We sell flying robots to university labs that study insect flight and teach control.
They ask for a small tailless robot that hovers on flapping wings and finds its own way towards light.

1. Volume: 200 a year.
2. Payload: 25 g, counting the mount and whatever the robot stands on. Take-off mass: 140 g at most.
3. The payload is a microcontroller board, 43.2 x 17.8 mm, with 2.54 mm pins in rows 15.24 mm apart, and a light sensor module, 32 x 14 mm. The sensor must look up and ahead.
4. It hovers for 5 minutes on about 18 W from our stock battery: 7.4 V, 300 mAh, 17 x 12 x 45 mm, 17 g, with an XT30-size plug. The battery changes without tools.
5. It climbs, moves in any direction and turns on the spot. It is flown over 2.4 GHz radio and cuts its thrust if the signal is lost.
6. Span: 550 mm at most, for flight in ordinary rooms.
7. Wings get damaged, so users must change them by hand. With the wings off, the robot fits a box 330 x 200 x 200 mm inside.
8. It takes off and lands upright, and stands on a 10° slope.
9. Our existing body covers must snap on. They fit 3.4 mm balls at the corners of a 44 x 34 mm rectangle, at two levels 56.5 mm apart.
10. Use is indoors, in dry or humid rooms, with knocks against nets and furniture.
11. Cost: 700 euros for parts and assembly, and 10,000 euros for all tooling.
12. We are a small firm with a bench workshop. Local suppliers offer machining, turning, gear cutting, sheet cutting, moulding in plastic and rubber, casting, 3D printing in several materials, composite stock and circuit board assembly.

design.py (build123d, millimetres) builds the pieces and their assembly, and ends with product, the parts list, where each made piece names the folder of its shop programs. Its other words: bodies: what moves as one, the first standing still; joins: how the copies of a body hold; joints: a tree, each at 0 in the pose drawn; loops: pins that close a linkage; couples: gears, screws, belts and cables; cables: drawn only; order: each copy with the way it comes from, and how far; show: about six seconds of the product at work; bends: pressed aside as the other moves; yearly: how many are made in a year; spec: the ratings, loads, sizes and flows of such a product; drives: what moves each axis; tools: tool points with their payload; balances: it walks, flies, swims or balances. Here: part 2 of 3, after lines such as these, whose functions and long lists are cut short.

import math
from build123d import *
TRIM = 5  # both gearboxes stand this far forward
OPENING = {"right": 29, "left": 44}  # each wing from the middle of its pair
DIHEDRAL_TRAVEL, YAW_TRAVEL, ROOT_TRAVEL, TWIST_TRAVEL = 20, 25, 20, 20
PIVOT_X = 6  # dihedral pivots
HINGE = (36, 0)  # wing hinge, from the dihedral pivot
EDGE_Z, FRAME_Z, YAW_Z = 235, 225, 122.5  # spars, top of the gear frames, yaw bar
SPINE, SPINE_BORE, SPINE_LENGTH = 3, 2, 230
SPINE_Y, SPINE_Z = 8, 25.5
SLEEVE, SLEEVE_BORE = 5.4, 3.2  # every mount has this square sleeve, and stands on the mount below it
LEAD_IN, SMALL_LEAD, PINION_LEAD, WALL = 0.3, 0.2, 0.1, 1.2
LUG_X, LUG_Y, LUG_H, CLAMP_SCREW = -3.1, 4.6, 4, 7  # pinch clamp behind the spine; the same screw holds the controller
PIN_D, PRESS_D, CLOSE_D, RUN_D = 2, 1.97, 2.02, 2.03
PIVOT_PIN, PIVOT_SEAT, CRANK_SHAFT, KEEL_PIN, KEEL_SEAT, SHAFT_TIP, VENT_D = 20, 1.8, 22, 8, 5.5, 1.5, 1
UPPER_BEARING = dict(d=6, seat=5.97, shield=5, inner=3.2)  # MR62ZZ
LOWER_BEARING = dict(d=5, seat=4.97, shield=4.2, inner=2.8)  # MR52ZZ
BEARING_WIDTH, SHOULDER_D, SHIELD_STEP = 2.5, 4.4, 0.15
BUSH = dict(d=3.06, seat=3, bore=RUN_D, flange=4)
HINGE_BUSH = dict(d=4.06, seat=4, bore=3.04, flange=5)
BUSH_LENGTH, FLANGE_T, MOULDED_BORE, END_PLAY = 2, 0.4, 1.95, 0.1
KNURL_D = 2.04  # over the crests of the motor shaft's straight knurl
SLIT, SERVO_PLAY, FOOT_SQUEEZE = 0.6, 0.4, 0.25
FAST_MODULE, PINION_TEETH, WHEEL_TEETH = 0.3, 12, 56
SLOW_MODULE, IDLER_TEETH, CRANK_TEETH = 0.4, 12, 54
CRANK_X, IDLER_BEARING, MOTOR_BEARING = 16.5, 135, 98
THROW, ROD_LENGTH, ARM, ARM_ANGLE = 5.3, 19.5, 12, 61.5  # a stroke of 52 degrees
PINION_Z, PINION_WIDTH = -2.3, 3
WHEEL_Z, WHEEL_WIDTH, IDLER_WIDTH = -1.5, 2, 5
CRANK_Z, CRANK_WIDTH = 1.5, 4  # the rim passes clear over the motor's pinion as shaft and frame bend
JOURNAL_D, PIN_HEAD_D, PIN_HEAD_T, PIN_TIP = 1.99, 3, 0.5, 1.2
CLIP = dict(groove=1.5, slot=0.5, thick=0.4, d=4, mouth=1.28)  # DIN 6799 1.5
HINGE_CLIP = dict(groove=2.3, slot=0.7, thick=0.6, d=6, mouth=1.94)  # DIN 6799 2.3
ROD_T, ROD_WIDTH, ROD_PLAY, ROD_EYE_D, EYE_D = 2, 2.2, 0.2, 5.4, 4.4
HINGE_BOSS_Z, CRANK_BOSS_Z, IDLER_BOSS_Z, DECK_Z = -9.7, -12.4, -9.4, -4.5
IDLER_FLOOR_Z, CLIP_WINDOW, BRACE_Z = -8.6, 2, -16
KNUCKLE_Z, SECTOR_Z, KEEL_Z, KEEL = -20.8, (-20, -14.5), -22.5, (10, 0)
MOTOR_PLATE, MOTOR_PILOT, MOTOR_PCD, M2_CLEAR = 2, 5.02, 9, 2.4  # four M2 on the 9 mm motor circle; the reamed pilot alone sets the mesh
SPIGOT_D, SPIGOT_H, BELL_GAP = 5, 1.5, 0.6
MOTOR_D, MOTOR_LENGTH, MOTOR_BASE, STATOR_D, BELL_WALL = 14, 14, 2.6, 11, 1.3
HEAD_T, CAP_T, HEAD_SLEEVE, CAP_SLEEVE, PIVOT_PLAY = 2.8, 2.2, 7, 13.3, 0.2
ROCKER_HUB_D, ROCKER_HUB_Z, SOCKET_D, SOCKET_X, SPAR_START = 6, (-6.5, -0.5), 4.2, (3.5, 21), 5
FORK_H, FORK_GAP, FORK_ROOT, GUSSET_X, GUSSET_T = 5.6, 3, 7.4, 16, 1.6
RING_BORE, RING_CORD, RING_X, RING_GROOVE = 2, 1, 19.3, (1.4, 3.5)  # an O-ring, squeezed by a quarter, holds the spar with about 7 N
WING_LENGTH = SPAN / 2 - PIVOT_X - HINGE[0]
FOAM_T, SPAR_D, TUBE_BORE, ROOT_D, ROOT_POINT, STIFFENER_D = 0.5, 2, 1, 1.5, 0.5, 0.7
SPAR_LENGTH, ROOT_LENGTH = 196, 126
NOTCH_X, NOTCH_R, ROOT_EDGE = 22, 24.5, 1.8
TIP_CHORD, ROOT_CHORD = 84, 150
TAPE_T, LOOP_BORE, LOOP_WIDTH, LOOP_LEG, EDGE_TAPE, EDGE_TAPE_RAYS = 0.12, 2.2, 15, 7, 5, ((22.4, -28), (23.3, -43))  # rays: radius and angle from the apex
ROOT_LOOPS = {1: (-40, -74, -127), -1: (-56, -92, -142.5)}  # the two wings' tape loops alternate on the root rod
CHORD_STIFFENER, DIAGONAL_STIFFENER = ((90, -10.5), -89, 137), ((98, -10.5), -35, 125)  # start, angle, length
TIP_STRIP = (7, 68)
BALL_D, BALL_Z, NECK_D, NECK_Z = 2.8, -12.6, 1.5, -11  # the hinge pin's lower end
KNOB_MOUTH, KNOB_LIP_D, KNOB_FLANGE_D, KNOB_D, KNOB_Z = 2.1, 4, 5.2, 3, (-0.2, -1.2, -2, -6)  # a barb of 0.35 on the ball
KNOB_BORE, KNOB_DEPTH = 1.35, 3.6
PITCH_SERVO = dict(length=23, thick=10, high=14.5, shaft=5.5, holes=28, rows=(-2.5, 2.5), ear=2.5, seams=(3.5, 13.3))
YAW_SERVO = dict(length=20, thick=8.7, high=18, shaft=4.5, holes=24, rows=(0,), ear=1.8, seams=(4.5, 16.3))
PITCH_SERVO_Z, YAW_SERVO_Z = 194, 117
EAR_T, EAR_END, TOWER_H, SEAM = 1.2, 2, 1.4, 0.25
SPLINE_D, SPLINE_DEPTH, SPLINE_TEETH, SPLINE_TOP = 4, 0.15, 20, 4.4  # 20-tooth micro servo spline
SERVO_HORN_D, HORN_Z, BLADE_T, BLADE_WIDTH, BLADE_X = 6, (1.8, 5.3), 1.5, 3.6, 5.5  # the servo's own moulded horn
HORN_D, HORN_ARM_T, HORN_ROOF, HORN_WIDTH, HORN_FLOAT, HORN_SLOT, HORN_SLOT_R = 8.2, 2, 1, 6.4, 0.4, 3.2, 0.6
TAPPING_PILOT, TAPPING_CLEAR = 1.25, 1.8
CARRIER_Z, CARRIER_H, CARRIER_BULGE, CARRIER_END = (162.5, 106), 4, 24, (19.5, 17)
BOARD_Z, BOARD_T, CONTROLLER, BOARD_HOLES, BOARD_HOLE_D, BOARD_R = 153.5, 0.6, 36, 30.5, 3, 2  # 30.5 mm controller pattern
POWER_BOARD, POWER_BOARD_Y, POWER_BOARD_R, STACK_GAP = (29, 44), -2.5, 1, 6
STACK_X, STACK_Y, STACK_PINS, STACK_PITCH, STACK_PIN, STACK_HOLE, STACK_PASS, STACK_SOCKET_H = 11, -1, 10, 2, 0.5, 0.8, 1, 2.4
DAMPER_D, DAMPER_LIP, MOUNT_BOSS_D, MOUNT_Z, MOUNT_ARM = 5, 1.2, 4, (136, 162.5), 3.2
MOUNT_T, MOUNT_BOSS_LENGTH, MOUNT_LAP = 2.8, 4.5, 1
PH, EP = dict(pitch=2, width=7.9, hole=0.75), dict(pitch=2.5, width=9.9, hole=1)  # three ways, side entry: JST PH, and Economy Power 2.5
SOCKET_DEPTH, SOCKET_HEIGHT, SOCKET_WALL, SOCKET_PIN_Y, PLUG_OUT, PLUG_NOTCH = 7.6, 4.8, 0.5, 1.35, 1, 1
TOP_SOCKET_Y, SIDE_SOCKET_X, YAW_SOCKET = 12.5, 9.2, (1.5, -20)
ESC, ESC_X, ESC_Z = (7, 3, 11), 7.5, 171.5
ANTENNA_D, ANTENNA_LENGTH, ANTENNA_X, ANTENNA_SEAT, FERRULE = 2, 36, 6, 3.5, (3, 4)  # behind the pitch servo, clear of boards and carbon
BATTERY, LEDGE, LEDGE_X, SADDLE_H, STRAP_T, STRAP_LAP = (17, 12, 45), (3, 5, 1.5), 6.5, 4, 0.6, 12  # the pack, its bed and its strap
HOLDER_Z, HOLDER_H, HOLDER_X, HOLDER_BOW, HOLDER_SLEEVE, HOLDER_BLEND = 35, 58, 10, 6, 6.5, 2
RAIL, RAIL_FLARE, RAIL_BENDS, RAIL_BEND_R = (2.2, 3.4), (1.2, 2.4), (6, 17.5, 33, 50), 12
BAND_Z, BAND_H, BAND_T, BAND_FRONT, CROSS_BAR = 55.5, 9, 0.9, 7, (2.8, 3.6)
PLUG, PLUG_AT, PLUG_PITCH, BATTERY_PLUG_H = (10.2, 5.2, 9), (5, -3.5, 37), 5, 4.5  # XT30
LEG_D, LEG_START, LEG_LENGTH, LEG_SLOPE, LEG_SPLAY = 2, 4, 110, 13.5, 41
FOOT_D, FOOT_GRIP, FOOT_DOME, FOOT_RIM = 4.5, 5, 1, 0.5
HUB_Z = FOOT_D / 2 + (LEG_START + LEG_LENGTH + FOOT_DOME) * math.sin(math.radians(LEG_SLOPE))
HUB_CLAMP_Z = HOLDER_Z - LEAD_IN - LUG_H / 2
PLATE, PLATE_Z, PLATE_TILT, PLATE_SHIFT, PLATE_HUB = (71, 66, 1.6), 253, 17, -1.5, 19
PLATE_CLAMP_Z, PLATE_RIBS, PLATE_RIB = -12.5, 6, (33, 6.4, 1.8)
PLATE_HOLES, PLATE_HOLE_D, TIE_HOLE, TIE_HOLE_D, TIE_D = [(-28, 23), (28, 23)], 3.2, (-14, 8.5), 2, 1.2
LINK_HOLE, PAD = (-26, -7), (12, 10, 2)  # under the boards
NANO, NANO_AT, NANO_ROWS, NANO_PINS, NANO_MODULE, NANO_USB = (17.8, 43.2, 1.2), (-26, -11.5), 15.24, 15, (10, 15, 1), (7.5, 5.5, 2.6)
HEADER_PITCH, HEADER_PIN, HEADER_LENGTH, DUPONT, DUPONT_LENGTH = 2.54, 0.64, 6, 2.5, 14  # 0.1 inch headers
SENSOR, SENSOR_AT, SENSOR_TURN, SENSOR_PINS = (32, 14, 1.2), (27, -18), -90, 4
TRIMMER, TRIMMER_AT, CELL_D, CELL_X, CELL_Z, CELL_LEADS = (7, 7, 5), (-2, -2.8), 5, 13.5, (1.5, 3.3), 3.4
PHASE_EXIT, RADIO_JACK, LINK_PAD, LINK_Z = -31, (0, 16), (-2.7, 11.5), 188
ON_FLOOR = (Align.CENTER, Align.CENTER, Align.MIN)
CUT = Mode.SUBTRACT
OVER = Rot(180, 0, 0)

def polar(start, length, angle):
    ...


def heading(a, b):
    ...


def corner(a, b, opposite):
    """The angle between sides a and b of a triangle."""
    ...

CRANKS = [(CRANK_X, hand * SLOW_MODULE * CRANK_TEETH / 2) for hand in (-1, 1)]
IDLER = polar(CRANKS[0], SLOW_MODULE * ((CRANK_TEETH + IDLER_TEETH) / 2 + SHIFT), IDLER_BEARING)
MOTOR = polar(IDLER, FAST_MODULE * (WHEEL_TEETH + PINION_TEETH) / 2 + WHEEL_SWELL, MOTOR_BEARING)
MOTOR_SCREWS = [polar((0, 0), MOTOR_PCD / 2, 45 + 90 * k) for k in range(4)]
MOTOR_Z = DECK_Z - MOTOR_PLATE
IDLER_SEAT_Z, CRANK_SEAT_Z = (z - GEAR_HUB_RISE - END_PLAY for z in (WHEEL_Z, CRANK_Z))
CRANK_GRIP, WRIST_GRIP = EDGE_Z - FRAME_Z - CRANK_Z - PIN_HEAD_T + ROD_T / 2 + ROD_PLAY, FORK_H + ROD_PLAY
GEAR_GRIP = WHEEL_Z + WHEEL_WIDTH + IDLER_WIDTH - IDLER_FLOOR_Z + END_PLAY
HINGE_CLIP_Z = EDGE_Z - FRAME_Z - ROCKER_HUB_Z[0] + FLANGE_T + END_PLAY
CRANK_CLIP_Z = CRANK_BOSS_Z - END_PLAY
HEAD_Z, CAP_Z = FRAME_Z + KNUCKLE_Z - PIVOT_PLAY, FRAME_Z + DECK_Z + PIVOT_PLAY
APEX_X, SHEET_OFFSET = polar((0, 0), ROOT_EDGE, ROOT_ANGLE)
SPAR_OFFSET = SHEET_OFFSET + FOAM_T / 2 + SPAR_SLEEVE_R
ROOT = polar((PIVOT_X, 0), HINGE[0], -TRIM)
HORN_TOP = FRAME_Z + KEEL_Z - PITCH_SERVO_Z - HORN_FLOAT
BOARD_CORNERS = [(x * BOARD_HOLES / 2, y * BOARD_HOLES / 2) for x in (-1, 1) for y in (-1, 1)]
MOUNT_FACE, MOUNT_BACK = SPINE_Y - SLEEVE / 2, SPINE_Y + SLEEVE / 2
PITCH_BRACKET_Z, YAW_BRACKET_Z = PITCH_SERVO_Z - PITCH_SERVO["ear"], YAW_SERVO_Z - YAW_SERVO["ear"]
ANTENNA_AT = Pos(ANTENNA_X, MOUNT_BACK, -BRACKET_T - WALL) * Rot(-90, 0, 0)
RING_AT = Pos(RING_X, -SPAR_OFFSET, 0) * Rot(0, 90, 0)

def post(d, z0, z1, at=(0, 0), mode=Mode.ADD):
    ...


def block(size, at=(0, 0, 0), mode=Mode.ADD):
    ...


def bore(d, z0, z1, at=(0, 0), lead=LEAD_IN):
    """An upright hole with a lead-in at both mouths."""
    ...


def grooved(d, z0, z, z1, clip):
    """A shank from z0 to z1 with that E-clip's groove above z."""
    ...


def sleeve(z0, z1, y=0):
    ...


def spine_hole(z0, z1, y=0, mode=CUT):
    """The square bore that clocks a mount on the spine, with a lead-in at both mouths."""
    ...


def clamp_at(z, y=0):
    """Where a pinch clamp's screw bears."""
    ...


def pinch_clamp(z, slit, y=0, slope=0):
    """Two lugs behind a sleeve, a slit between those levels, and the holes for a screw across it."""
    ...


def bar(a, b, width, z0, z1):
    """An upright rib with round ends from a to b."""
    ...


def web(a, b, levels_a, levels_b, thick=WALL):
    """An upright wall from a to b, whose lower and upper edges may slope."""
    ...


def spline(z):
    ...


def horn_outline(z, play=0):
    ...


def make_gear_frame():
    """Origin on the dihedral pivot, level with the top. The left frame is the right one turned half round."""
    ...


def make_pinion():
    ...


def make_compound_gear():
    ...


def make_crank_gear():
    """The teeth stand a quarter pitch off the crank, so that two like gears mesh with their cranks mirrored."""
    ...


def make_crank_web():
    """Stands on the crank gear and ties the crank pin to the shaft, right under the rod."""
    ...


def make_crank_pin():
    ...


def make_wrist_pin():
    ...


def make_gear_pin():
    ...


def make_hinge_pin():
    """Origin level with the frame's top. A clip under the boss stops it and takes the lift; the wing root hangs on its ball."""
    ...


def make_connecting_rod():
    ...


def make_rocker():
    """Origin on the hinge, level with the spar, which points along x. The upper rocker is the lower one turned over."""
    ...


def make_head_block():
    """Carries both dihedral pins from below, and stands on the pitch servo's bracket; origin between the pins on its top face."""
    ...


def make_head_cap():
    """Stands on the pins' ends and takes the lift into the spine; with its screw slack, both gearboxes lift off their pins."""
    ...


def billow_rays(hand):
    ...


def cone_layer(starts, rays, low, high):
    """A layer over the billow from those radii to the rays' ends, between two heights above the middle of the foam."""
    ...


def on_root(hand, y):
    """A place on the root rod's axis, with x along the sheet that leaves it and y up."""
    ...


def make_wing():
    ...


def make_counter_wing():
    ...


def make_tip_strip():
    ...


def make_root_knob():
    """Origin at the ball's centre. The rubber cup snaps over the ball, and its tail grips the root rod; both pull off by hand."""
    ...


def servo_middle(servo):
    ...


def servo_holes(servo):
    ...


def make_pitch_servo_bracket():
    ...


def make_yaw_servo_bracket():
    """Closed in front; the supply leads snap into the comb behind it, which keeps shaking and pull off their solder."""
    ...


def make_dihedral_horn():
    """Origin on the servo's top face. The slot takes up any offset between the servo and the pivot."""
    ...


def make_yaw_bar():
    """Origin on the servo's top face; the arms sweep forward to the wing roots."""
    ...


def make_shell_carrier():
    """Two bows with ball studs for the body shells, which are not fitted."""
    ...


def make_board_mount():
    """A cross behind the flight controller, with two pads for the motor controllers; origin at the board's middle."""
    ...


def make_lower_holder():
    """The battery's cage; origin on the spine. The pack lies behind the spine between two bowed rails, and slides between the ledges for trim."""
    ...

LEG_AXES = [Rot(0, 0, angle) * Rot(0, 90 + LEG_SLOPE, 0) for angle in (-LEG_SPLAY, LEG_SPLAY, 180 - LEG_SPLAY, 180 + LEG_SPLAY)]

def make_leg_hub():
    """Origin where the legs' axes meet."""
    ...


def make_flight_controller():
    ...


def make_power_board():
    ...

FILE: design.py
# ---- Payload
def make_payload_plate():
    """Origin where the spine leaves the top face; the hub leans, so that the sensor looks up and ahead."""
    with BuildPart() as hub:
        sleeve(-PLATE_HUB, SLEEVE)
        pinch_clamp(PLATE_CLAMP_Z, (-PLATE_HUB, -SLEEVE), slope=LUG_H)
    with BuildPart() as plate:
        add(hub.part, rotation=(-PLATE_TILT, 0, 0))
        split(bisect_by=Plane.XY, keep=Keep.BOTTOM)
        with BuildSketch():
            with Locations((0, PLATE_SHIFT)):
                RectangleRounded(*PLATE[:2], 1)
            with Locations(*PLATE_HOLES, LINK_HOLE):
                Circle(PLATE_HOLE_D / 2, mode=CUT)
            with Locations(TIE_HOLE):
                Circle(TIE_HOLE_D / 2, mode=CUT)
        extrude(amount=-PLATE[2])
        for k in range(PLATE_RIBS):
            web((0, 0), polar((0, 0), PLATE_RIB[0], k * 360 / PLATE_RIBS), (-PLATE[2] - PLATE_RIB[1], -1), (-PLATE[2], -1), PLATE_RIB[2])
        add(spine_hole(-PLATE_HUB, SLEEVE, mode=Mode.PRIVATE), rotation=(-PLATE_TILT, 0, 0), mode=CUT)
    return plate.part


def make_foam_pad():
    with BuildPart() as pad:
        with BuildSketch():
            RectangleRounded(*PAD[:2], 1)
        extrude(amount=PAD[2])
    return pad.part


# ---- Bought parts
def make_carbon_rod(d, length, hollow=0, point=0):
    """A rod or tube; point is the chamfer at the origin's end."""
    with BuildPart() as rod:
        post(d, 0, length)
        if point:
            chamfer(rod.edges().sort_by(Axis.Z)[0], point)
        if hollow:
            post(hollow, 0, length, mode=CUT)
    return rod.part


def make_foot_cap():
    """Origin at the end of the leg."""
    with BuildPart() as foot:
        post(FOOT_D, -FOOT_GRIP, FOOT_DOME)
        fillet(foot.edges().sort_by(Axis.Z)[0], FOOT_RIM)
        with Locations((0, 0, FOOT_DOME)):
            Sphere(FOOT_D / 2, arc_size1=0, align=ON_FLOOR)
        post(LEG_D - FOOT_SQUEEZE, -FOOT_GRIP, 0, mode=CUT)
    return foot.part


def make_bearing(size):
    """The outer ring with its shields; origin on the lower face."""
    with BuildPart() as bearing:
        post(size["d"], 0, BEARING_WIDTH)
        chamfer(bearing.edges().filter_by(GeomType.CIRCLE), 0.1)
        for z in (0, BEARING_WIDTH - SHIELD_STEP):
            post(size["shield"], z, z + SHIELD_STEP, mode=CUT)
        post(size["inner"] + 0.04, 0, BEARING_WIDTH, mode=CUT)
    return bearing.part


def make_inner_ring(size):
    with BuildPart() as ring:
        post(size["inner"], 0, BEARING_WIDTH)
        bore(PIN_D, 0, BEARING_WIDTH, lead=0.1)
    return ring.part


def make_bush(size):
    """Origin under the flange, which the next piece on the shaft keeps down."""
    with BuildPart() as bush:
        post(size["d"], -BUSH_LENGTH, 0)
        chamfer(bush.edges().sort_by(Axis.Z)[0], SMALL_LEAD)
        post(size["flange"], 0, FLANGE_T)
        post(size["bore"], -BUSH_LENGTH, FLANGE_T, mode=CUT)
    return bush.part


def make_o_ring():
    with BuildPart() as ring:
        Torus((RING_BORE + RING_CORD) / 2, RING_CORD / 2)
    return ring.part


def make_root_loop():
    """Tape round the root rod, stuck to both faces of the sheet; origin on the rod's axis, which is y."""
    with BuildPart() as loop:
        with BuildSketch(Plane.XZ):
            for skin, mode in ((TAPE_T, Mode.ADD), (0, CUT)):
                Circle(LOOP_BORE / 2 + skin, mode=mode)
                Rectangle(LOOP_LEG, FOAM_T + 2 * skin, align=(Align.MIN, Align.CENTER), mode=mode)
        extrude(amount=LOOP_WIDTH / 2, both=True)
    return loop.part


def make_edge_tape(hand):
    """Keeps the notch from tearing; placed like its wing."""
    edge = [*(Vector(polar((0, 0), *ray)) for ray in EDGE_TAPE_RAYS), *(ray.normalized() * NOTCH_R for ray in billow_rays(hand)[1:])]
    with BuildPart() as tape:
        cone_layer([p.length for p in edge], [p + p.normalized() * EDGE_TAPE for p in edge], hand * FOAM_T / 2, hand * (FOAM_T / 2 + TAPE_T))
    return tape.part


def make_battery_strap():
    """Round the holder's band and the pack, lapped at the back; origin on the spine."""
    front, back, side = BAND_FRONT + BAND_T / 2, SLEEVE / 2 + BATTERY[1], HOLDER_X + RAIL[0] / 2
    half = [(HOLDER_X + BAND_T / 2, -front), (side, HOLDER_BOW - RAIL[1] / 2), (side, HOLDER_BOW + RAIL[1] / 2), (BATTERY[0] / 2, back)]
    with BuildPart() as strap:
        with BuildSketch() as section:
            Polygon(*half, *((-x, y) for x, y in reversed(half)), align=None)
            inside = fillet(section.vertices(), 1)
            offset(amount=STRAP_T)
            add(inside, mode=CUT)
        extrude(amount=BAND_H)
        block((STRAP_LAP, STRAP_T, BAND_H), (0, back + 1.5 * STRAP_T, 0))
    return strap.part


def make_antenna():
    """Origin under the ferrule, where the lead comes in."""
    with BuildPart() as antenna:
        post(ANTENNA_D, -ANTENNA_SEAT, ANTENNA_LENGTH)
        fillet(antenna.edges().sort_by(Axis.Z)[-1], 0.6)
        post(FERRULE[0], 0, FERRULE[1])
    return antenna.part


def make_spine():
    with BuildPart() as spine:
        block((SPINE, SPINE, SPINE_LENGTH))
        post(SPINE_BORE, 0, SPINE_LENGTH, mode=CUT)
    return spine.part


def make_dowel(length, d=PIN_D):
    with BuildPart() as pin:
        post(d, 0, length)
        chamfer(pin.edges().filter_by(GeomType.CIRCLE), 0.2)
    return pin.part


def make_pan_screw(d, length, head_d, head_h):
    with BuildPart() as screw:
        post(head_d, 0, head_h)
        fillet(screw.edges().sort_by(Axis.Z)[-1], head_h / 2)
        post(d, -length, 0)
        chamfer(screw.edges().sort_by(Axis.Z)[0], d / 8)
        for size in ((d, d / 4), (d / 4, d)):
            block((*size, head_h), (0, 0, head_h / 3), CUT)
    return screw.part


def make_crank_shaft():
    """Origin on the inner side of the groove."""
    with BuildPart() as shaft:
        grooved(PIN_D, SHAFT_TIP - CRANK_SHAFT, 0, SHAFT_TIP, CLIP)
        rims = shaft.edges().filter_by(GeomType.CIRCLE).sort_by(Axis.Z)
        chamfer([rims[0], rims[-1]], SMALL_LEAD)
    return shaft.part


def make_e_clip(size=CLIP):
    with BuildPart() as clip:
        with BuildSketch():
            Circle(size["d"] / 2)
            Circle(size["groove"] / 2, mode=CUT)
            Rectangle(size["d"], size["mouth"], align=(Align.MIN, Align.CENTER), mode=CUT)
        extrude(amount=size["thick"])
    return clip.part


def make_motor_stator():
    """Origin on the mounting face; the motor hangs below it."""
    with BuildPart() as stator:
        post(MOTOR_D - 1, -MOTOR_BASE, 0)
        post(SPIGOT_D, -MOTOR_LENGTH + BELL_WALL + END_PLAY, SPIGOT_H)
        with BuildSketch(Plane.XY.offset(-MOTOR_BASE - 2)):
            Circle(STATOR_D / 2)
            with PolarLocations(STATOR_D / 2, 9):
                Rectangle(4, 0.6, mode=CUT)
        extrude(amount=-6)
        post(PIN_D + 0.04, -MOTOR_LENGTH, SPIGOT_H, mode=CUT)
        for at in MOTOR_SCREWS:
            post(2, -MOTOR_BASE, 0, at, CUT)
    return stator.part


def make_motor_rotor():
    with BuildPart() as rotor:
        post(MOTOR_D, -MOTOR_LENGTH, -MOTOR_BASE - BELL_GAP)
        chamfer(rotor.edges().sort_by(Axis.Z)[0], 0.8)
        post(MOTOR_D - 2 * BELL_WALL, -MOTOR_LENGTH + BELL_WALL, 0, mode=CUT)
        for k in range(6):
            post(2.4, -MOTOR_LENGTH, 0, polar((0, 0), 4, 60 * k), CUT)
        post(PIN_D, -MOTOR_LENGTH, PINION_Z - MOTOR_Z)
        post(KNURL_D, PINION_Z - MOTOR_Z, PINION_Z + PINION_WIDTH - MOTOR_Z)
    return rotor.part


def make_servo_case(servo):
    """Origin on the top face, at the output."""
    middle = servo_middle(servo)
    with BuildPart() as case:
        block((servo["length"], servo["thick"], servo["high"]), (middle, 0, -servo["high"]))
        fillet(case.edges(), 0.6)
        with BuildSketch(*(Plane.XY.offset(-z) for z in servo["seams"])):
            with Locations((middle, 0)):
                Rectangle(servo["length"], servo["thick"])
                RectangleRounded(servo["length"] - 2 * SEAM, servo["thick"] - 2 * SEAM, 0.4, mode=CUT)
        extrude(amount=SEAM, mode=CUT)
        with BuildSketch(Plane.XY.offset(-servo["ear"])):
            with Locations((middle, 0)):
                RectangleRounded(servo["holes"] + 2 * EAR_END, servo["thick"] - 1.4, 1.5)
            with Locations(*servo_holes(servo)):
                Circle(TAPPING_CLEAR / 2, mode=CUT)
        extrude(amount=EAR_T)
        post(servo["thick"] - 1.4, 0, TOWER_H)
        bar((0, 0), (middle, 0), 5, 0, TOWER_H)
        post(SPLINE_D + 0.1, -3, TOWER_H, mode=CUT)
    return case.part


def make_servo_output():
    with BuildPart() as output:
        post(SPLINE_D, -3, HORN_Z[0])
        extrude(spline(HORN_Z[0]), SPLINE_TOP - HORN_Z[0])
        post(2, 0, SPLINE_TOP, mode=CUT)
    return output.part


def make_servo_horn():
    """Origin on the servo's top face."""
    with BuildPart() as horn:
        post(SERVO_HORN_D, *HORN_Z)
        extrude(horn_outline(HORN_Z[1]), -BLADE_T)
        extrude(spline(HORN_Z[0]), SPLINE_TOP - HORN_Z[0], mode=CUT)
        post(M2_CLEAR, *HORN_Z, mode=CUT)
        post(1, *HORN_Z, (BLADE_X, 0), CUT)
    return horn.part


def make_damper():
    """Origin on the back of the board; the screw tightens on the eyelet, which is drawn as one with the rubber."""
    with BuildPart() as damper:
        post(DAMPER_D, -DAMPER_LIP, 0)
        post(DAMPER_D, BOARD_T, BOARD_T + DAMPER_LIP)
        fillet(damper.edges().filter_by(GeomType.CIRCLE), 0.3)
        post(BOARD_HOLE_D, 0, BOARD_T)
        post(TAPPING_CLEAR, -DAMPER_LIP, BOARD_T + DAMPER_LIP, mode=CUT)
    return damper.part


def make_stack_header():
    """Origin on the flight controller's face."""
    with BuildPart() as header:
        block((STACK_PITCH, STACK_PINS * STACK_PITCH, STACK_GAP))
        with Locations((0, 0, -BOARD_T - 0.5)):
            with GridLocations(0, STACK_PITCH, 1, STACK_PINS):
                Box(STACK_PIN, STACK_PIN, STACK_GAP + 2 * BOARD_T + STACK_SOCKET_H, align=ON_FLOOR)
    return header.part


def make_stack_socket():
    with BuildPart() as socket:
        block((STACK_PITCH + 0.4, STACK_PINS * STACK_PITCH, STACK_SOCKET_H))
        with GridLocations(0, STACK_PITCH, 1, STACK_PINS):
            Box(STACK_PIN - 0.02, STACK_PIN - 0.02, STACK_SOCKET_H, align=ON_FLOOR, mode=CUT)
    return socket.part


def make_socket(size):
    """Origin under the closed back; the mouth faces +y."""
    with BuildPart() as socket:
        block((size["width"], SOCKET_DEPTH, SOCKET_HEIGHT), (0, SOCKET_DEPTH / 2, 0))
        block((size["width"] - 2 * SOCKET_WALL, SOCKET_DEPTH, SOCKET_HEIGHT - 2 * SOCKET_WALL), (0, SOCKET_DEPTH / 2 + 2, SOCKET_WALL), CUT)
        block((size["pitch"], 2, SOCKET_HEIGHT), (0, SOCKET_DEPTH, SOCKET_WALL), CUT)  # keyway
        with Locations((0, 3.5, SOCKET_HEIGHT / 2)):
            with GridLocations(size["pitch"], 0, 3, 1):
                Box(STACK_PIN, 4, STACK_PIN)
    return socket.part


def make_plug(size):
    """Placed like its socket; each wire enters by a notch."""
    with BuildPart() as plug:
        block((size["width"] - 2 * SOCKET_WALL + 0.02, SOCKET_DEPTH + PLUG_OUT - 2, SOCKET_HEIGHT - 2 * SOCKET_WALL), (0, (SOCKET_DEPTH + PLUG_OUT + 2) / 2, SOCKET_WALL))
        block((size["pitch"] - 0.2, 0.8, SOCKET_HEIGHT - SOCKET_WALL), (0, SOCKET_DEPTH - 0.4, SOCKET_WALL))  # key
        for y, hole in ((3.5, (STACK_PIN, 4.4, STACK_PIN)), (SOCKET_DEPTH + PLUG_OUT, (PLUG_NOTCH, 2 * PLUG_OUT, SOCKET_HEIGHT))):
            with Locations((0, y, SOCKET_HEIGHT / 2)):
                with GridLocations(size["pitch"], 0, 3, 1):
                    Box(*hole, mode=CUT)
    return plug.part


def make_pack(size, radius):
    """A unit in shrink sleeve: the battery, a motor controller."""
    with BuildPart() as pack:
        Box(*size)
        fillet(pack.edges(), radius)
    return pack.part


def make_supply_plug():
    """Origin on the mating face."""
    with BuildPart() as plug:
        block(PLUG)
        chamfer(plug.edges().filter_by(Axis.Z).group_by(Axis.X)[0], 1.4)  # key
        for hand in (-1, 1):
            post(PIN_D, 1 - BATTERY_PLUG_H, 0, (hand * PLUG_PITCH / 2, 0))
    return plug.part


def make_battery_plug():
    with BuildPart() as plug:
        block((*PLUG[:2], BATTERY_PLUG_H), (0, 0, -BATTERY_PLUG_H))
        chamfer(plug.edges().filter_by(Axis.Z).group_by(Axis.X)[0], 1.4)
        for hand in (-1, 1):
            post(PRESS_D, 0.8 - BATTERY_PLUG_H, 0, (hand * PLUG_PITCH / 2, 0), CUT)
    return plug.part


def make_nano():
    """Lies on its back, pins up; origin on the upper face."""
    with BuildPart() as nano:
        with BuildSketch():
            Rectangle(*NANO[:2])
            with GridLocations(NANO_ROWS, (NANO_PINS + 1) * HEADER_PITCH, 2, 2):
                Circle(0.8, mode=CUT)
        extrude(amount=-NANO[2])
        block(NANO_MODULE, (0, (NANO[1] - NANO_MODULE[1]) / 2, -NANO[2] - NANO_MODULE[2]))
        with BuildSketch(Plane.XZ.offset(NANO[1] / 2 + 1.2)):
            with Locations((0, -NANO[2] - NANO_USB[2] / 2)):
                RectangleRounded(NANO_USB[0], NANO_USB[2], 0.9)
                RectangleRounded(NANO_USB[0] - 0.6, NANO_USB[2] - 0.6, 0.6, mode=CUT)
        extrude(amount=-NANO_USB[1])
    return nano.part


def make_nano_header():
    with BuildPart() as header:
        block((DUPONT, NANO_PINS * HEADER_PITCH, DUPONT))
        with GridLocations(0, HEADER_PITCH, 1, NANO_PINS):
            Box(HEADER_PIN, HEADER_PIN, DUPONT + HEADER_LENGTH, align=ON_FLOOR)
    return header.part


def make_light_sensor():
    """Comparator board with its trimmer; origin on the upper face."""
    with BuildPart() as sensor:
        block(SENSOR, (0, 0, -SENSOR[2]))
        post(3, -SENSOR[2], 0, (-8.5, 0), CUT)
        block(TRIMMER, (*TRIMMER_AT, 0))
        post(4, TRIMMER[2] - 0.3, TRIMMER[2], TRIMMER_AT, CUT)
        for size in ((3, 0.7), (0.7, 3)):
            block((*size, 1), (*TRIMMER_AT, TRIMMER[2] - 1), CUT)
        block((5, 3.9, 1.5), (TRIMMER_AT[0] + 1, 4, 0))
        with Locations((6, 0, 0)):
            with GridLocations(0, 2.4, 1, 5):
                Box(2, 1.2, 0.7, align=ON_FLOOR)
        with Locations((-9, 0, 0)):
            with GridLocations(3, 10, 2, 2):
                Box(2, 1.2, 0.7, align=ON_FLOOR)
    return sensor.part


def make_photoresistor():
    with BuildPart() as cell:
        post(CELL_D, *CELL_Z)
        block((CELL_D - 0.7, CELL_D, CELL_Z[1]), mode=Mode.INTERSECT)
        for hand in (-1, 1):
            post(0.5, 0, CELL_Z[0], (0, hand * CELL_LEADS / 2))
    return cell.part


def make_sensor_header():
    """Angled pins that point to -x."""
    with BuildPart() as header:
        block((DUPONT, SENSOR_PINS * HEADER_PITCH, 2 * DUPONT), (DUPONT / 2, 0, 0))
        with Locations((-HEADER_LENGTH / 2, 0, 1.5 * DUPONT)):
            with GridLocations(0, HEADER_PITCH, 1, SENSOR_PINS):
                Box(HEADER_LENGTH, HEADER_PIN, HEADER_PIN)
    return header.part


def make_jumper_plug():
    with BuildPart() as plug:
        block((DUPONT, DUPONT, DUPONT_LENGTH))
        block((HEADER_PIN - 0.02, HEADER_PIN - 0.02, HEADER_LENGTH + 1), mode=CUT)
        block((0.8, 1.4, 3), (-DUPONT / 2, 0, HEADER_LENGTH), CUT)  # latch window
    return plug.part


def make_tie_wire():
    """A loop of hook-up wire over the Nano's end, round the plate's edge and up through its hole."""
    top, low = PAD[2] + NANO_MODULE[2] + NANO[2] + TIE_D / 2, -PLATE[2] - TIE_D / 2
    left, right = -PLATE[0] / 2 - TIE_D, TIE_HOLE[0]
    with BuildPart() as tie:
        with BuildLine(Plane.XZ) as path:
            FilletPolyline((left - 13, -1), (left - 5, top - 1.5), (left, top - 1.5), (left, low), (right, low), (right, top), (left - 3, top), (left - 8, top + 11), radius=TIE_D)
        with BuildSketch(Plane(path.line @ 0, z_dir=path.line % 0)):
            Circle(TIE_D / 2)
        sweep()
    return tie.part


# ---- Places
def crank_angle(opening):
    """Where the first crank stands when each wing is that far open."""
    wrist = polar(HINGE, ARM, -opening - ARM_ANGLE)
    return heading(CRANKS[0], wrist) + corner(THROW, math.dist(CRANKS[0], wrist), ROD_LENGTH)


def in_mesh(phase, teeth, other_teeth, line):
    """Where a tooth of the other gear stands, given one of this gear and the line from this gear to it."""
    return line + 180 + ((line - phase) * teeth + 180) / other_teeth


def gearbox(side):
    """The places of all that one gear frame carries."""
    frame = Pos(PIVOT_X, 0, FRAME_Z) * Rot(0, 0, -TRIM) if side == "right" else Pos(-PIVOT_X, 0, FRAME_Z) * Rot(0, 0, 180 + TRIM)
    turn, level = crank_angle(OPENING[side]), EDGE_Z - FRAME_Z
    idler = in_mesh(turn + 90 / CRANK_TEETH, CRANK_TEETH, IDLER_TEETH, IDLER_BEARING)
    rotor = in_mesh(idler, WHEEL_TEETH, PINION_TEETH, MOTOR_BEARING)
    wings = []
    for hand, centre in zip((1, -1), CRANKS):
        crank = frame * Pos(*centre, CRANK_Z) * Rot(0, 0, hand * turn)
        spread = frame * Pos(*HINGE, level) * Rot(0, 0, -hand * OPENING[side])
        pin, wrist = polar(centre, THROW, hand * turn), polar(HINGE, ARM, -hand * (OPENING[side] + ARM_ANGLE))
        wings.append(dict(
            name=f"{side} {'front' if (hand > 0) == (side == 'right') else 'rear'}", side=side, hand=hand,
            boss=frame * Pos(*centre), crank=crank, pin=crank * Pos(THROW, 0, PIN_HEAD_T),
            wrist=frame * Pos(*wrist, level - FORK_H / 2) * Rot(0, 0, hand * 90), end=frame * Pos(*centre, CRANK_CLIP_Z) * Rot(0, 180, 0),
            rod=frame * Pos(*pin, level - ROD_T / 2) * Rot(0, 0, heading(pin, wrist)),
            rocker=spread * Rot(90 - 90 * hand, 0, 0),
            sheet=spread * Pos(0, -hand * SHEET_OFFSET, 0) * Rot(90, 0, 0)))
    return dict(
        side=side, frame=frame, wings=wings, hinge=frame * Pos(*HINGE), stator=frame * Pos(*MOTOR, MOTOR_Z), gear_pin=frame * Pos(*IDLER, WHEEL_Z + WHEEL_WIDTH + IDLER_WIDTH) * Rot(0, 0, 90) * OVER,
        rotor=frame * Pos(*MOTOR, MOTOR_Z) * Rot(0, 0, rotor), idler=frame * Pos(*IDLER, WHEEL_Z) * Rot(0, 0, idler))


def stiffener_place(wing, stiffener):
    start, angle, _ = stiffener
    return wing["sheet"] * Pos(*start, wing["hand"] * (FOAM_T + STIFFENER_D) / 2) * Rot(0, 0, angle) * Rot(0, 90, 0)


def spot(place, x=0, y=0, z=0):
    return [round(v, 4) for v in (place * Pos(x, y, z)).position]


def way(place, x=0, y=0, z=0):
    return [round(b - a, 4) for a, b in zip(spot(place), spot(place, x, y, z))]


BOXES = [gearbox(side) for side in OPENING]
WINGS = [wing for box in BOXES for wing in box["wings"]]
UPPER_SEATS = [*(w["boss"] * Pos(0, 0, CRANK_SEAT_Z - BEARING_WIDTH) for w in WINGS), *(b["frame"] * Pos(*IDLER, IDLER_SEAT_Z - BEARING_WIDTH) for b in BOXES)]
LOWER_SEATS = [*(w["boss"] * Pos(0, 0, CRANK_BOSS_Z) for w in WINGS), *(b["frame"] * Pos(*IDLER, IDLER_FLOOR_Z) for b in BOXES)]
PITCH_AT, YAW_AT = Pos(PIVOT_X, 0, PITCH_SERVO_Z), Pos(0, 0, YAW_SERVO_Z)
HORN_AT, YAW_HORN_AT = PITCH_AT * Rot(0, 0, -TRIM), YAW_AT * Rot(0, 0, heading((0, 0), ROOT))
SERVOS = [(PITCH_SERVO, PITCH_AT), (YAW_SERVO, YAW_AT)]
CONTROLLER_AT = Pos(0, BOARD_T, BOARD_Z) * Rot(90, 0, 0)
POWER_AT = CONTROLLER_AT * Pos(0, 0, BOARD_T + STACK_GAP)
SERVO_SOCKETS = [POWER_AT * Pos(0, TOP_SOCKET_Y, BOARD_T), POWER_AT * Pos(*YAW_SOCKET, BOARD_T) * Rot(0, 0, 90)]
ESCS = [Pos(hand * ESC_X, MOUNT_FACE + MOUNT_LAP + ESC[1] / 2, ESC_Z) for hand in (1, -1)]
POWER_SOCKETS = [POWER_AT * Pos(hand * SIDE_SOCKET_X, TOP_SOCKET_Y, BOARD_T) for hand in (1, -1)]
PHASE_SOCKETS = [esc * Pos(0, ESC[1] / 2, 0) * Rot(-90, 0, 0) * Rot(0, 0, -hand * 90) * Pos(0, -ESC[0] / 2, 0) for esc, hand in zip(ESCS, (1, -1))]
BATTERY_AT = Pos(0, MOUNT_BACK + BATTERY[1] / 2, HOLDER_Z + LEDGE[2] + BATTERY[2] / 2)
BALANCE_AT = Pos(0, MOUNT_BACK + BATTERY[1] - SOCKET_WALL, BAND_Z + BAND_H) * Rot(0, 0, 180) * Rot(90, 0, 0)
LEGS = [Pos(0, SPINE_Y, HUB_Z) * axis for axis in LEG_AXES]
PLATE_AT = Pos(0, SPINE_Y, PLATE_Z) * Rot(PLATE_TILT, 0, 0)
NANO_PLACE = PLATE_AT * Pos(*NANO_AT, PAD[2] + NANO_MODULE[2] + NANO[2])
SENSOR_PLACE = PLATE_AT * Pos(*SENSOR_AT, PAD[2] + SENSOR[2]) * Rot(0, 0, SENSOR_TURN)
SENSOR_HEADER_AT = SENSOR_PLACE * Pos(-SENSOR[0] / 2, 0, 0)
NANO_PLUGS = [NANO_PLACE * Pos(row * NANO_ROWS / 2, pin * HEADER_PITCH, DUPONT) for row, pin in ((-1, -6), (1, 4), (-1, -4))]  # 3V3, GND, A0
SENSOR_PLUGS = [SENSOR_HEADER_AT * Pos(0, pin * HEADER_PITCH, 1.5 * DUPONT) * Rot(0, -90, 0) * Rot(0, 0, 180) for pin in (-1.5, -0.5, 1.5)]  # VCC, GND, AO
CLAMPS = [clamp_at(CAP_Z + CAP_SLEEVE - LUG_H / 2, SPINE_Y), clamp_at(HUB_CLAMP_Z, SPINE_Y), clamp_at(PLATE_Z + PLATE_CLAMP_Z, SPINE_Y)]
LINK_AT = Pos(0, MOUNT_BACK, LINK_Z) * Rot(0, 0, 180) * Rot(90, 0, 0)

if __name__ == "__main__":
    frame, pinion, compound_gear, crank_gear, crank_pin = make_gear_frame(), make_pinion(), make_compound_gear(), make_crank_gear(), make_crank_pin()
    bush, rod, rocker, e_clip, root_loop = make_bush(BUSH), make_connecting_rod(), make_rocker(), make_e_clip(), make_root_loop()
    wing, counter_wing, stator, rotor = make_wing(), make_counter_wing(), make_motor_stator(), make_motor_rotor()
    m2_screw = make_pan_screw(2, 4, 4, 1.6)
    assembly = Compound(children=[
        Location((0, SPINE_Y, SPINE_Z)) * make_spine(),  # Spine-1
        Location((0, 0, HEAD_Z)) * make_head_block(),  # Head block-1
        Location((0, 0, CAP_Z)) * make_head_cap(),  # Head cap-1
        *[Location((x, 0, HEAD_Z - PIVOT_SEAT)) * make_dowel(PIVOT_PIN) for x in (PIVOT_X, -PIVOT_X)],  # Pivot pin
        *[b["frame"] * frame for b in BOXES],  # Gear frame
        *[b["stator"] * stator for b in BOXES],  # Motor stator
        *[b["rotor"] * rotor for b in BOXES],  # Motor rotor
        *[b["stator"] * Pos(*at, MOTOR_PLATE) * m2_screw for b in BOXES for at in MOTOR_SCREWS],  # Motor screw
        *[b["rotor"] * Pos(0, 0, PINION_Z - MOTOR_Z) * pinion for b in BOXES],  # Pinion
        *[b["idler"] * compound_gear for b in BOXES],  # Compound gear
        *[b["gear_pin"] * make_gear_pin() for b in BOXES],  # Gear pin
        *[b["hinge"] * make_hinge_pin() for b in BOXES],  # Hinge pin
        *[at * make_bearing(UPPER_BEARING) for at in UPPER_SEATS],  # Upper bearing
        *[at * make_inner_ring(UPPER_BEARING) for at in UPPER_SEATS],  # Upper inner ring
        *[at * make_bearing(LOWER_BEARING) for at in LOWER_SEATS],  # Lower bearing
        *[at * make_inner_ring(LOWER_BEARING) for at in LOWER_SEATS],  # Lower inner ring
        BOXES[0]["frame"] * Pos(*KEEL, KEEL_Z + KEEL_SEAT - KEEL_PIN) * make_dowel(KEEL_PIN),  # Keel pin-1
        *[w["crank"] * crank_gear for w in WINGS],  # Crank gear
        *[w["crank"] * Pos(0, 0, CRANK_WIDTH) * make_crank_web() for w in WINGS],  # Crank web
        *[w["end"] * make_crank_shaft() for w in WINGS],  # Crank shaft
        *[w["pin"] * crank_pin for w in WINGS],  # Crank pin
        *[w["rod"] * rod for w in WINGS],  # Connecting rod
        *[w["rocker"] * rocker for w in WINGS],  # Rocker
        *[w["wrist"] * make_wrist_pin() for w in WINGS],  # Wrist pin

        *[w[pin] * Pos(0, 0, grip) * e_clip for pin, grip in (("pin", CRANK_GRIP), ("wrist", WRIST_GRIP), ("end", 0)) for w in WINGS],  # E clip
        *[b["gear_pin"] * Pos(0, 0, GEAR_GRIP) * e_clip for b in BOXES],  # E clip
        *[b["hinge"] * Pos(0, 0, z) * make_e_clip(HINGE_CLIP) for z in (HINGE_CLIP_Z, HINGE_BOSS_Z - HINGE_CLIP["thick"]) for b in BOXES],  # Hinge clip
        *[w["rod"] * Pos(x, 0, 0) * OVER * bush for w in WINGS for x in (0, ROD_LENGTH)],  # Bush
        *[w["rocker"] * end * make_bush(HINGE_BUSH) for w in WINGS for end in (Pos(0, 0, ROCKER_HUB_Z[1]), Pos(0, 0, ROCKER_HUB_Z[0]) * OVER)],  # Hinge bush
        *[w["rocker"] * RING_AT * make_o_ring() for w in WINGS],  # Spar ring
        *[w["rocker"] * Pos(SPAR_START, -SPAR_OFFSET, 0) * Rot(0, 90, 0) * make_carbon_rod(SPAR_D, SPAR_LENGTH, TUBE_BORE, LEAD_IN) for w in WINGS],  # Spar
        *[w["sheet"] * wing for w in WINGS[::2]],  # Wing
        *[w["sheet"] * counter_wing for w in WINGS[1::2]],  # Counter wing
        *[stiffener_place(w, CHORD_STIFFENER) * make_carbon_rod(STIFFENER_D, CHORD_STIFFENER[2]) for w in WINGS],  # Chord stiffener
        *[stiffener_place(w, DIAGONAL_STIFFENER) * make_carbon_rod(STIFFENER_D, DIAGONAL_STIFFENER[2]) for w in WINGS],  # Diagonal stiffener
        *[w["sheet"] * Pos(WING_LENGTH - TIP_STRIP[0] / 2, TIP_STRIP[1] / 2 - TIP_CHORD, -w["hand"] * FOAM_T) * make_tip_strip() for w in WINGS],  # Tip strip
        *[w["sheet"] * make_edge_tape(1) for w in WINGS[::2]],  # Wing tape
        *[w["sheet"] * make_edge_tape(-1) for w in WINGS[1::2]],  # Counter wing tape
        *[w["sheet"] * on_root(w["hand"], y) * root_loop for w in WINGS for y in ROOT_LOOPS[w["hand"]]],  # Root loop
        *[b["hinge"] * Pos(0, 0, BALL_Z) * make_root_knob() for b in BOXES],  # Root knob
        *[b["hinge"] * Pos(0, 0, BALL_Z + KNOB_Z[-1] + KNOB_DEPTH) * OVER * make_carbon_rod(ROOT_D, ROOT_LENGTH, point=ROOT_POINT) for b in BOXES],  # Root rod
        Location((0, 0, PITCH_BRACKET_Z)) * make_pitch_servo_bracket(),  # Pitch servo bracket-1
        Location((0, 0, PITCH_BRACKET_Z)) * ANTENNA_AT * make_antenna(),  # Antenna-1
        PITCH_AT * make_servo_case(PITCH_SERVO),  # Pitch servo case-1
        HORN_AT * make_servo_output(),  # Pitch servo output-1
        HORN_AT * make_dihedral_horn(),  # Dihedral horn-1
        Location((0, 0, YAW_BRACKET_Z)) * make_yaw_servo_bracket(),  # Yaw servo bracket-1
        YAW_AT * make_servo_case(YAW_SERVO),  # Yaw servo case-1
        YAW_HORN_AT * make_servo_output(),  # Yaw servo output-1
        YAW_AT * make_yaw_bar(),  # Yaw bar-1
        *[at * make_servo_horn() for at in (HORN_AT, YAW_HORN_AT)],  # Servo horn
        PITCH_AT * Pos(0, 0, HORN_Z[1]) * m2_screw,  # Horn screw-1
        YAW_AT * Pos(0, 0, HORN_Z[1] + HORN_ROOF) * make_pan_screw(2, 5, 4, 1.6),  # Yaw bar screw-1
        *[at * Pos(*hole, EAR_T - servo["ear"]) * make_pan_screw(1.6, 5, 3, 1.3) for servo, at in SERVOS for hole in servo_holes(servo)],  # Servo screw
        *[Location((0, 0, z)) * make_shell_carrier() for z in CARRIER_Z],  # Shell carrier
        Location((0, 0, BOARD_Z)) * make_board_mount(),  # Board mount-1
        CONTROLLER_AT * make_flight_controller(),  # Flight controller-1
        *[CONTROLLER_AT * Pos(*at) * make_damper() for at in BOARD_CORNERS],  # Damper
        *[CONTROLLER_AT * Pos(*at, BOARD_T + DAMPER_LIP) * make_pan_screw(1.6, CLAMP_SCREW, 3, 1.3) for at in BOARD_CORNERS],  # Board screw
        *[CONTROLLER_AT * Pos(x, STACK_Y, BOARD_T) * make_stack_header() for x in (-STACK_X, STACK_X)],  # Stack header
        POWER_AT * make_power_board(),  # Power board-1
        *[POWER_AT * Pos(x, STACK_Y, BOARD_T) * make_stack_socket() for x in (-STACK_X, STACK_X)],  # Stack socket
        *[at * make_socket(PH) for at in SERVO_SOCKETS],  # Servo socket
        *[at * make_plug(PH) for at in SERVO_SOCKETS],  # Servo plug
        *[at * make_socket(EP) for at in POWER_SOCKETS + PHASE_SOCKETS],  # Motor socket
        *[at * make_plug(EP) for at in POWER_SOCKETS + PHASE_SOCKETS],  # Motor plug
        *[at * make_pack(ESC, 0.6) for at in ESCS],  # Motor controller
        BATTERY_AT * make_pack(BATTERY, 0.8),  # Battery-1
        BALANCE_AT * make_plug(EP),  # Balance plug-1
        Location((0, SPINE_Y, BAND_Z)) * make_battery_strap(),  # Battery strap-1
        Location(PLUG_AT) * make_supply_plug(),  # Supply plug-1
        Location(PLUG_AT) * make_battery_plug(),  # Battery plug-1
        Location((0, SPINE_Y, HOLDER_Z)) * make_lower_holder(),  # Lower holder-1
        Location((0, SPINE_Y, HUB_Z)) * make_leg_hub(),  # Leg hub-1
        *[leg * Pos(0, 0, LEG_START) * make_carbon_rod(LEG_D, LEG_LENGTH, TUBE_BORE) for leg in LEGS],  # Leg
        *[leg * Pos(0, 0, LEG_START + LEG_LENGTH) * make_foot_cap() for leg in LEGS],  # Foot cap
        PLATE_AT * make_payload_plate(),  # Payload plate-1
        NANO_PLACE * Pos(0, (NANO[1] - NANO_MODULE[1]) / 2, -NANO[2] - NANO_MODULE[2] - PAD[2]) * make_foam_pad(),  # Foam pad-1
        SENSOR_PLACE * Pos(-PAD[0] / 2 - 2, 0, -SENSOR[2] - PAD[2]) * make_foam_pad(),  # Foam pad-2
        NANO_PLACE * make_nano(),  # Nano-1
        *[NANO_PLACE * Pos(row * NANO_ROWS / 2, 0, 0) * make_nano_header() for row in (-1, 1)],  # Nano header
        PLATE_AT * Pos(0, TIE_HOLE[1], 0) * make_tie_wire(),  # Tie wire-1
        SENSOR_PLACE * make_light_sensor(),  # Light sensor-1
        SENSOR_PLACE * Pos(CELL_X, 0, 0) * make_photoresistor(),  # Photoresistor-1
        SENSOR_HEADER_AT * make_sensor_header(),  # Sensor header-1
        *[at * make_jumper_plug() for at in NANO_PLUGS + SENSOR_PLUGS],  # Jumper plug
        LINK_AT * make_socket(PH),  # Link socket-1
        LINK_AT * make_plug(PH),  # Link plug-1
        *[at * make_pan_screw(1.6, CLAMP_SCREW, 3, 1.3) for at in CLAMPS],  # Clamp screw
    ])

# ---- Product
UP, DOWN, FRONT, BACK, LEFT = [0, 0, 1], [0, 0, -1], [0, -1, 0], [0, 1, 0], [-1, 0, 0]
BLACK, FOAM, IVORY = "black plastic", "#e9e5e0 plastic", "#f1ebdf plastic"
MOTOR_UNIT = "brushless outrunner motor 1105 with knurled shaft, 4000 rpm/V, 7.4 V, 4 A peak"
PITCH_UNIT = "digital coreless micro servo 23 x 10, metal gears, 5 V 0.6 A, 0.2 N m"
YAW_UNIT = "digital coreless micro servo 20 x 8.7, metal gears, 5 V 0.5 A, 0.15 N m"
DOWEL, SHAFT = "hardened and ground dowel pin to ISO 8734,", "hardened and ground shaft with one circlip groove,"
UPPER_UNIT, LOWER_UNIT = "miniature ball bearing MR62ZZ 2 x 6 x 2.5, greased for life", "miniature ball bearing MR52ZZ 2 x 5 x 2.5, greased for life"
PACK_UNIT = "lithium polymer battery pack 2S 7.4 V 300 mAh 45C with JST XH balance lead, removable, charged outside the robot"
SENSOR_UNIT = "LM393 light sensor module with GL5528 photoresistor and angled pins, 3.3 V 15 mA"


def made(name, material="PA12", finish=BLACK, **more):
    return {name: {"folder": name.lower().replace(" ", "_"), "material": material, "finish": finish, **more}}


def bought(name, what, finish, material, grams, **more):
    return {name: {"bought": what, "finish": finish, "material": material, "grams": grams, **more}}


def carbon(name, d, length, hollow=0):
    stock = f"tube {d} x {hollow}" if hollow else f"rod {d}"
    return bought(name, f"pultruded carbon fibre {stock} x {length}", BLACK, "carbon fibre", round(1.55e-3 * math.pi * (d * d - hollow * hollow) / 4 * length, 2))


def steel_pin(name, what, length):
    return bought(name, f"{what} {PIN_D} x {length}", "blackened steel", "100Cr6", round(7.85e-3 * math.pi * PIN_D**2 / 4 * length, 2))


def tapped(at, top, bottom):
    return {"male": False, "d": 2, "pitch": 0.4, "from": [*at, top], "to": [*at, bottom]}


def copies(name, *numbers):
    return [f"{name}-{n}" for n in numbers]


def put(names, side=UP, travel=40):
    return {"put": [names] if isinstance(names, str) else names, "from": side, "travel": travel}


def group(name, first, *steps):
    return {"group": name, "steps": [{"put": [first] if isinstance(first, str) else first}, *steps]}


def bearing(level, n):
    return [f"{level} bearing-{n}", f"{level} inner ring-{n}"]


def hinge(name, on, moves, place, **more):
    return {"name": name, "type": "hinge", "on": on, "moves": moves, "at": spot(place), "axis": UP, **more}


pieces = {
    **made("Gear frame"), **made("Rocker"), **made("Connecting rod", "acetal (POM)"), **made("Head block"), **made("Head cap"),
    **made("Pitch servo bracket"), **made("Yaw servo bracket"), **made("Dihedral horn"), **made("Yaw bar"),
    **made("Shell carrier"), **made("Board mount"), **made("Lower holder"), **made("Leg hub"),
    **made("Pinion", "brass C360", "brass"), **made("Crank web"),
    **made("Compound gear", "PA6", "#ddd5c2 plastic"), **made("Crank gear", "acetal (POM)", "#ddd5c2 plastic"),
    **made("Crank pin", "bearing steel 100Cr6", "blackened steel"), **made("Wrist pin", "bearing steel 100Cr6", "blackened steel"), **made("Gear pin", "bearing steel 100Cr6", "blackened steel"),
    **made("Hinge pin", "hardened shaft steel", "blackened steel"), **made("Root knob", "rubber NBR", "black rubber"),
    **made("Wing", "foam", FOAM), **made("Counter wing", "foam", FOAM), **made("Tip strip", "foam", FOAM), **made("Foam pad", "foam", "black rubber"),
    **made("Payload plate", "PETG", "#58585a plastic"),
    **made("Flight controller", "FR4"), **made("Power board", "FR4", "#14532d plastic"),
    **bought("Spine", f"pultruded carbon fibre square tube {SPINE} x {SPINE} x {SPINE_LENGTH}, bore {SPINE_BORE}", BLACK, "carbon fibre", 2.1),
    **carbon("Spar", SPAR_D, SPAR_LENGTH, TUBE_BORE), **carbon("Root rod", ROOT_D, ROOT_LENGTH), **carbon("Leg", LEG_D, LEG_LENGTH, TUBE_BORE),
    **carbon("Chord stiffener", STIFFENER_D, CHORD_STIFFENER[2]), **carbon("Diagonal stiffener", STIFFENER_D, DIAGONAL_STIFFENER[2]),
    **steel_pin("Pivot pin", DOWEL, PIVOT_PIN), **steel_pin("Keel pin", DOWEL, KEEL_PIN), **steel_pin("Crank shaft", SHAFT, CRANK_SHAFT),
    **bought("Upper bearing", UPPER_UNIT, "steel", "100Cr6", 0.22), **bought("Upper inner ring", UPPER_UNIT, "steel", "100Cr6", 0.08),
    **bought("Lower bearing", LOWER_UNIT, "steel", "100Cr6", 0.14), **bought("Lower inner ring", LOWER_UNIT, "steel", "100Cr6", 0.05),
    **bought("Bush", "oil-impregnated sintered bronze flanged bush 2 x 3 x 2.4", "bronze", "sintered bronze", 0.08),
    **bought("Hinge bush", "oil-impregnated sintered bronze flanged bush 3 x 4 x 2.4", "bronze", "sintered bronze", 0.11),
    "Spar ring": {"bought": f"ORING {RING_BORE}x{RING_CORD}", "finish": "black rubber"},
    **bought("Root loop", f"glass filament adhesive tape {LOOP_WIDTH} wide, lined where it runs on the rod", FOAM, "PET", 0.04, flexible=True),
    **bought("Wing tape", f"polyester adhesive tape {EDGE_TAPE} wide", FOAM, "PET", 0.03, flexible=True),
    **bought("Counter wing tape", f"polyester adhesive tape {EDGE_TAPE} wide, other hand", FOAM, "PET", 0.03, flexible=True),
    **bought("Foot cap", "rubber end cap for a 2 mm rod", "black rubber", "rubber", 0.12),
    **bought("Servo horn", "moulded servo horn, 20-tooth spline, as supplied with the servo, cut to its first hole", BLACK, "PA6-GF30", 0.1),
    **bought("Antenna", "2.4 GHz whip antenna in a soft 2 mm tube, with U.FL lead", BLACK, "TPE", 0.25),
    "Hinge clip": {"bought": "DIN6799 2.3", "finish": "blackened steel"},
    "Clamp screw": {"bought": f"TAPPING 1.6x{CLAMP_SCREW}", "finish": "blackened steel"},
    "E clip": {"bought": "DIN6799 1.5", "finish": "blackened steel"},
    "Motor screw": {"bought": "ISO7045 M2x4", "finish": "blackened steel"}, "Horn screw": {"bought": "ISO7045 M2x4", "finish": "blackened steel"},
    "Yaw bar screw": {"bought": "ISO7045 M2x5", "finish": "blackened steel"},
    "Servo screw": {"bought": "TAPPING 1.6x5"}, "Board screw": {"bought": f"TAPPING 1.6x{CLAMP_SCREW}", "finish": "blackened steel"},
    **bought("Motor stator", MOTOR_UNIT, "black paint", "aluminium", 3.7, threads=[tapped(at, 0, -MOTOR_BASE) for at in MOTOR_SCREWS]),
    **bought("Motor rotor", MOTOR_UNIT, "black paint", "steel", 2.8),
    **bought("Pitch servo case", PITCH_UNIT, "#1b3a8c plastic", "PC", 7.5),
    **bought("Pitch servo output", PITCH_UNIT, "steel", "steel", 0.5, threads=[tapped((0, 0), SPLINE_TOP, 0)]),
    **bought("Yaw servo case", YAW_UNIT, "#4a1d7a plastic", "PC", 5.5),
    **bought("Yaw servo output", YAW_UNIT, "aluminium", "aluminium", 0.3, threads=[tapped((0, 0), SPLINE_TOP, 0)]),
    **bought("Damper", "silicone anti-vibration grommet with a spacer eyelet, for a 3 mm hole", "black rubber", "silicone", 0.05),
    **bought("Stack header", "board stacker pin header 1 x 10, 2 mm pitch", BLACK, "PA6", 0.4),
    **bought("Stack socket", "bottom-entry socket strip 1 x 10, 2 mm pitch, staggered surface-mount tails", BLACK, "PA6", 0.2),
    **bought("Servo socket", "JST PH socket S3B-PH-K, 2 A", IVORY, "PA6", 0.15),
    **bought("Motor socket", "keyed Economy Power 2.5 socket, 3 ways, side entry, 4.2 A", IVORY, "PA6", 0.2),
    **bought("Motor plug", "keyed Economy Power 2.5 plug, 3 ways, 4.2 A", IVORY, "PA6", 0.15),
    **bought("Servo plug", "JST PH plug PHR-3, 2 A", IVORY, "PA6", 0.12),
    **bought("Link socket", "wire-to-wire socket, 3 ways at 2 mm, 2 A", BLACK, "PA6", 0.15),
    **bought("Link plug", "wire-to-wire plug, 3 ways at 2 mm, 2 A", BLACK, "PA6", 0.12),
    **bought("Motor controller", "sensorless brushless motor controller (ESC), 2S, 7 A", "#4a3424 plastic", "FR4", 0.6),
    **bought("Battery", PACK_UNIT, "#a5a19c plastic", "aluminium", 17), **bought("Balance plug", PACK_UNIT, IVORY, "PA6", 0.15),
    **bought("Battery strap", f"back-to-back hook-and-loop strap {BAND_H} x 100", BLACK, "fabric", 0.25, flexible=True),
    **bought("Supply plug", "keyed battery connector, pin half, 15 A", "#2b2b2d plastic", "PA6", 0.8),
    **bought("Battery plug", "keyed battery connector, angled socket half, 15 A", BLACK, "PA6", 0.5),
    **bought("Nano", "Arduino Nano 33 BLE microcontroller board, 5 V 30 mA", "#3b5c9c paint", "FR4", 3.4),
    **bought("Nano header", "pin header 1 x 15, 2.54 mm pitch", "#4b3d22 plastic", "PA6", 0.8),
    **bought("Light sensor", SENSOR_UNIT, "#1c56b8 paint", "FR4", 1.9),
    **bought("Photoresistor", SENSOR_UNIT, "#e0c2a8 plastic", "ceramic", 0.15),
    **bought("Sensor header", SENSOR_UNIT, BLACK, "PA6", 0.3),
    **bought("Jumper plug", "jumper wire socket, 2.54 mm", BLACK, "PA6", 0.12),
    **bought("Tie wire", "insulated tie wire 1.2", "#e3cb3a plastic", "PVC", 0.25, flexible=True),
}

BONDED = ["Head block-1", "Pitch servo bracket-1", "Shell carrier-1", "Board mount-1", "Yaw servo bracket-1", "Shell carrier-2", "Lower holder-1"]
CLAMPED = ["Head cap-1", "Leg hub-1", "Payload plate-1"]
bodies = {"fuselage": ["Spine-1"], "yaw bar": ["Yaw bar-1", "Servo horn-2", "Yaw servo output-1", "Yaw bar screw-1"], "horn": ["Dihedral horn-1", "Servo horn-1", "Pitch servo output-1", "Horn screw-1"]}
joins = [
    *([mount, "Spine-1", "glue"] for mount in BONDED), *([mount, "Spine-1", "clamp"] for mount in CLAMPED),
    *([pin, "Head block-1", "press"] for pin in copies("Pivot pin", 1, 2)), ["Keel pin-1", "Gear frame-1", "press"], ["Head block-1", "Pitch servo bracket-1", "glue"],
    ["Dihedral horn-1", "Servo horn-1", "glue"], ["Yaw bar-1", "Servo horn-2", "glue"], ["Antenna-1", "Pitch servo bracket-1", "glue"],
    *([f"Leg-{n}", "Leg hub-1", "glue"] for n in range(1, 5)), *([f"Foot cap-{n}", f"Leg-{n}", "press"] for n in range(1, 5)),
    *([f"Stack header-{n}", "Flight controller-1", "solder"] for n in (1, 2)),
    *([f"{socket}-{n}", "Power board-1", "solder"] for socket in ("Stack socket", "Servo socket", "Motor socket") for n in (1, 2)),
    *([f"{plug}-{n}", f"{socket}-{n}", "press"] for plug, socket in (("Stack header", "Stack socket"), ("Servo plug", "Servo socket")) for n in (1, 2)),
    *([f"Motor controller-{n}", "Board mount-1", "glue"] for n in (1, 2)),
    *([f"Motor socket-{2 + n}", f"Motor controller-{n}", "solder"] for n in (1, 2)), *([f"Motor plug-{n}", f"Motor socket-{n}", "press"] for n in range(1, 5)),
    ["Battery strap-1", "Battery-1", "tie"], ["Battery strap-1", "Lower holder-1", "tie"], ["Supply plug-1", "Lower holder-1", "glue"], ["Battery plug-1", "Supply plug-1", "press"],
    ["Link socket-1", "Pitch servo bracket-1", "glue"], ["Link plug-1", "Link socket-1", "press"],
    *([pad, other, "glue"] for pad, board in (("Foam pad-1", "Nano-1"), ("Foam pad-2", "Light sensor-1")) for other in (board, "Payload plate-1")),
    *([header, "Nano-1", "solder"] for header in copies("Nano header", 1, 2)), ["Tie wire-1", "Payload plate-1", "tie"], ["Tie wire-1", "Nano-1", "tie"],
    ["Photoresistor-1", "Light sensor-1", "solder"], ["Sensor header-1", "Light sensor-1", "solder"],
    *([f"Jumper plug-{n}", header, "press"] for n, header in enumerate(copies("Nano header", 1, 2, 1) + 3 * ["Sensor header-1"], 1)),
]
joints = [
    hinge("yaw", "fuselage", "yaw bar", YAW_AT, range=[-YAW_TRAVEL, YAW_TRAVEL]),
    hinge("pitch", "fuselage", "horn", PITCH_AT, range=[-DIHEDRAL_TRAVEL, DIHEDRAL_TRAVEL]),
]
loops = [{"between": ["horn", "right gearbox"], "type": "slot", "along": way(HORN_AT, x=1), "at": spot(HORN_AT, *KEEL, HORN_TOP - 1), "axis": UP}]
couples = [{"follows": "left dihedral", "drive": "right dihedral", "ratio": -1, "between": ["Gear frame-2", "Gear frame-1"]}]
drives = [
    {"joint": "pitch", "by": ["Pitch servo case-1", "Pitch servo output-1"], "rated": 0.07, "peak": 0.2, "speed": 600},
    {"joint": "yaw", "by": ["Yaw servo case-1", "Yaw servo output-1"], "rated": 0.05, "peak": 0.15, "speed": 600},
]
bends, frame_steps, gear_steps, wing_steps = [], [], [], []
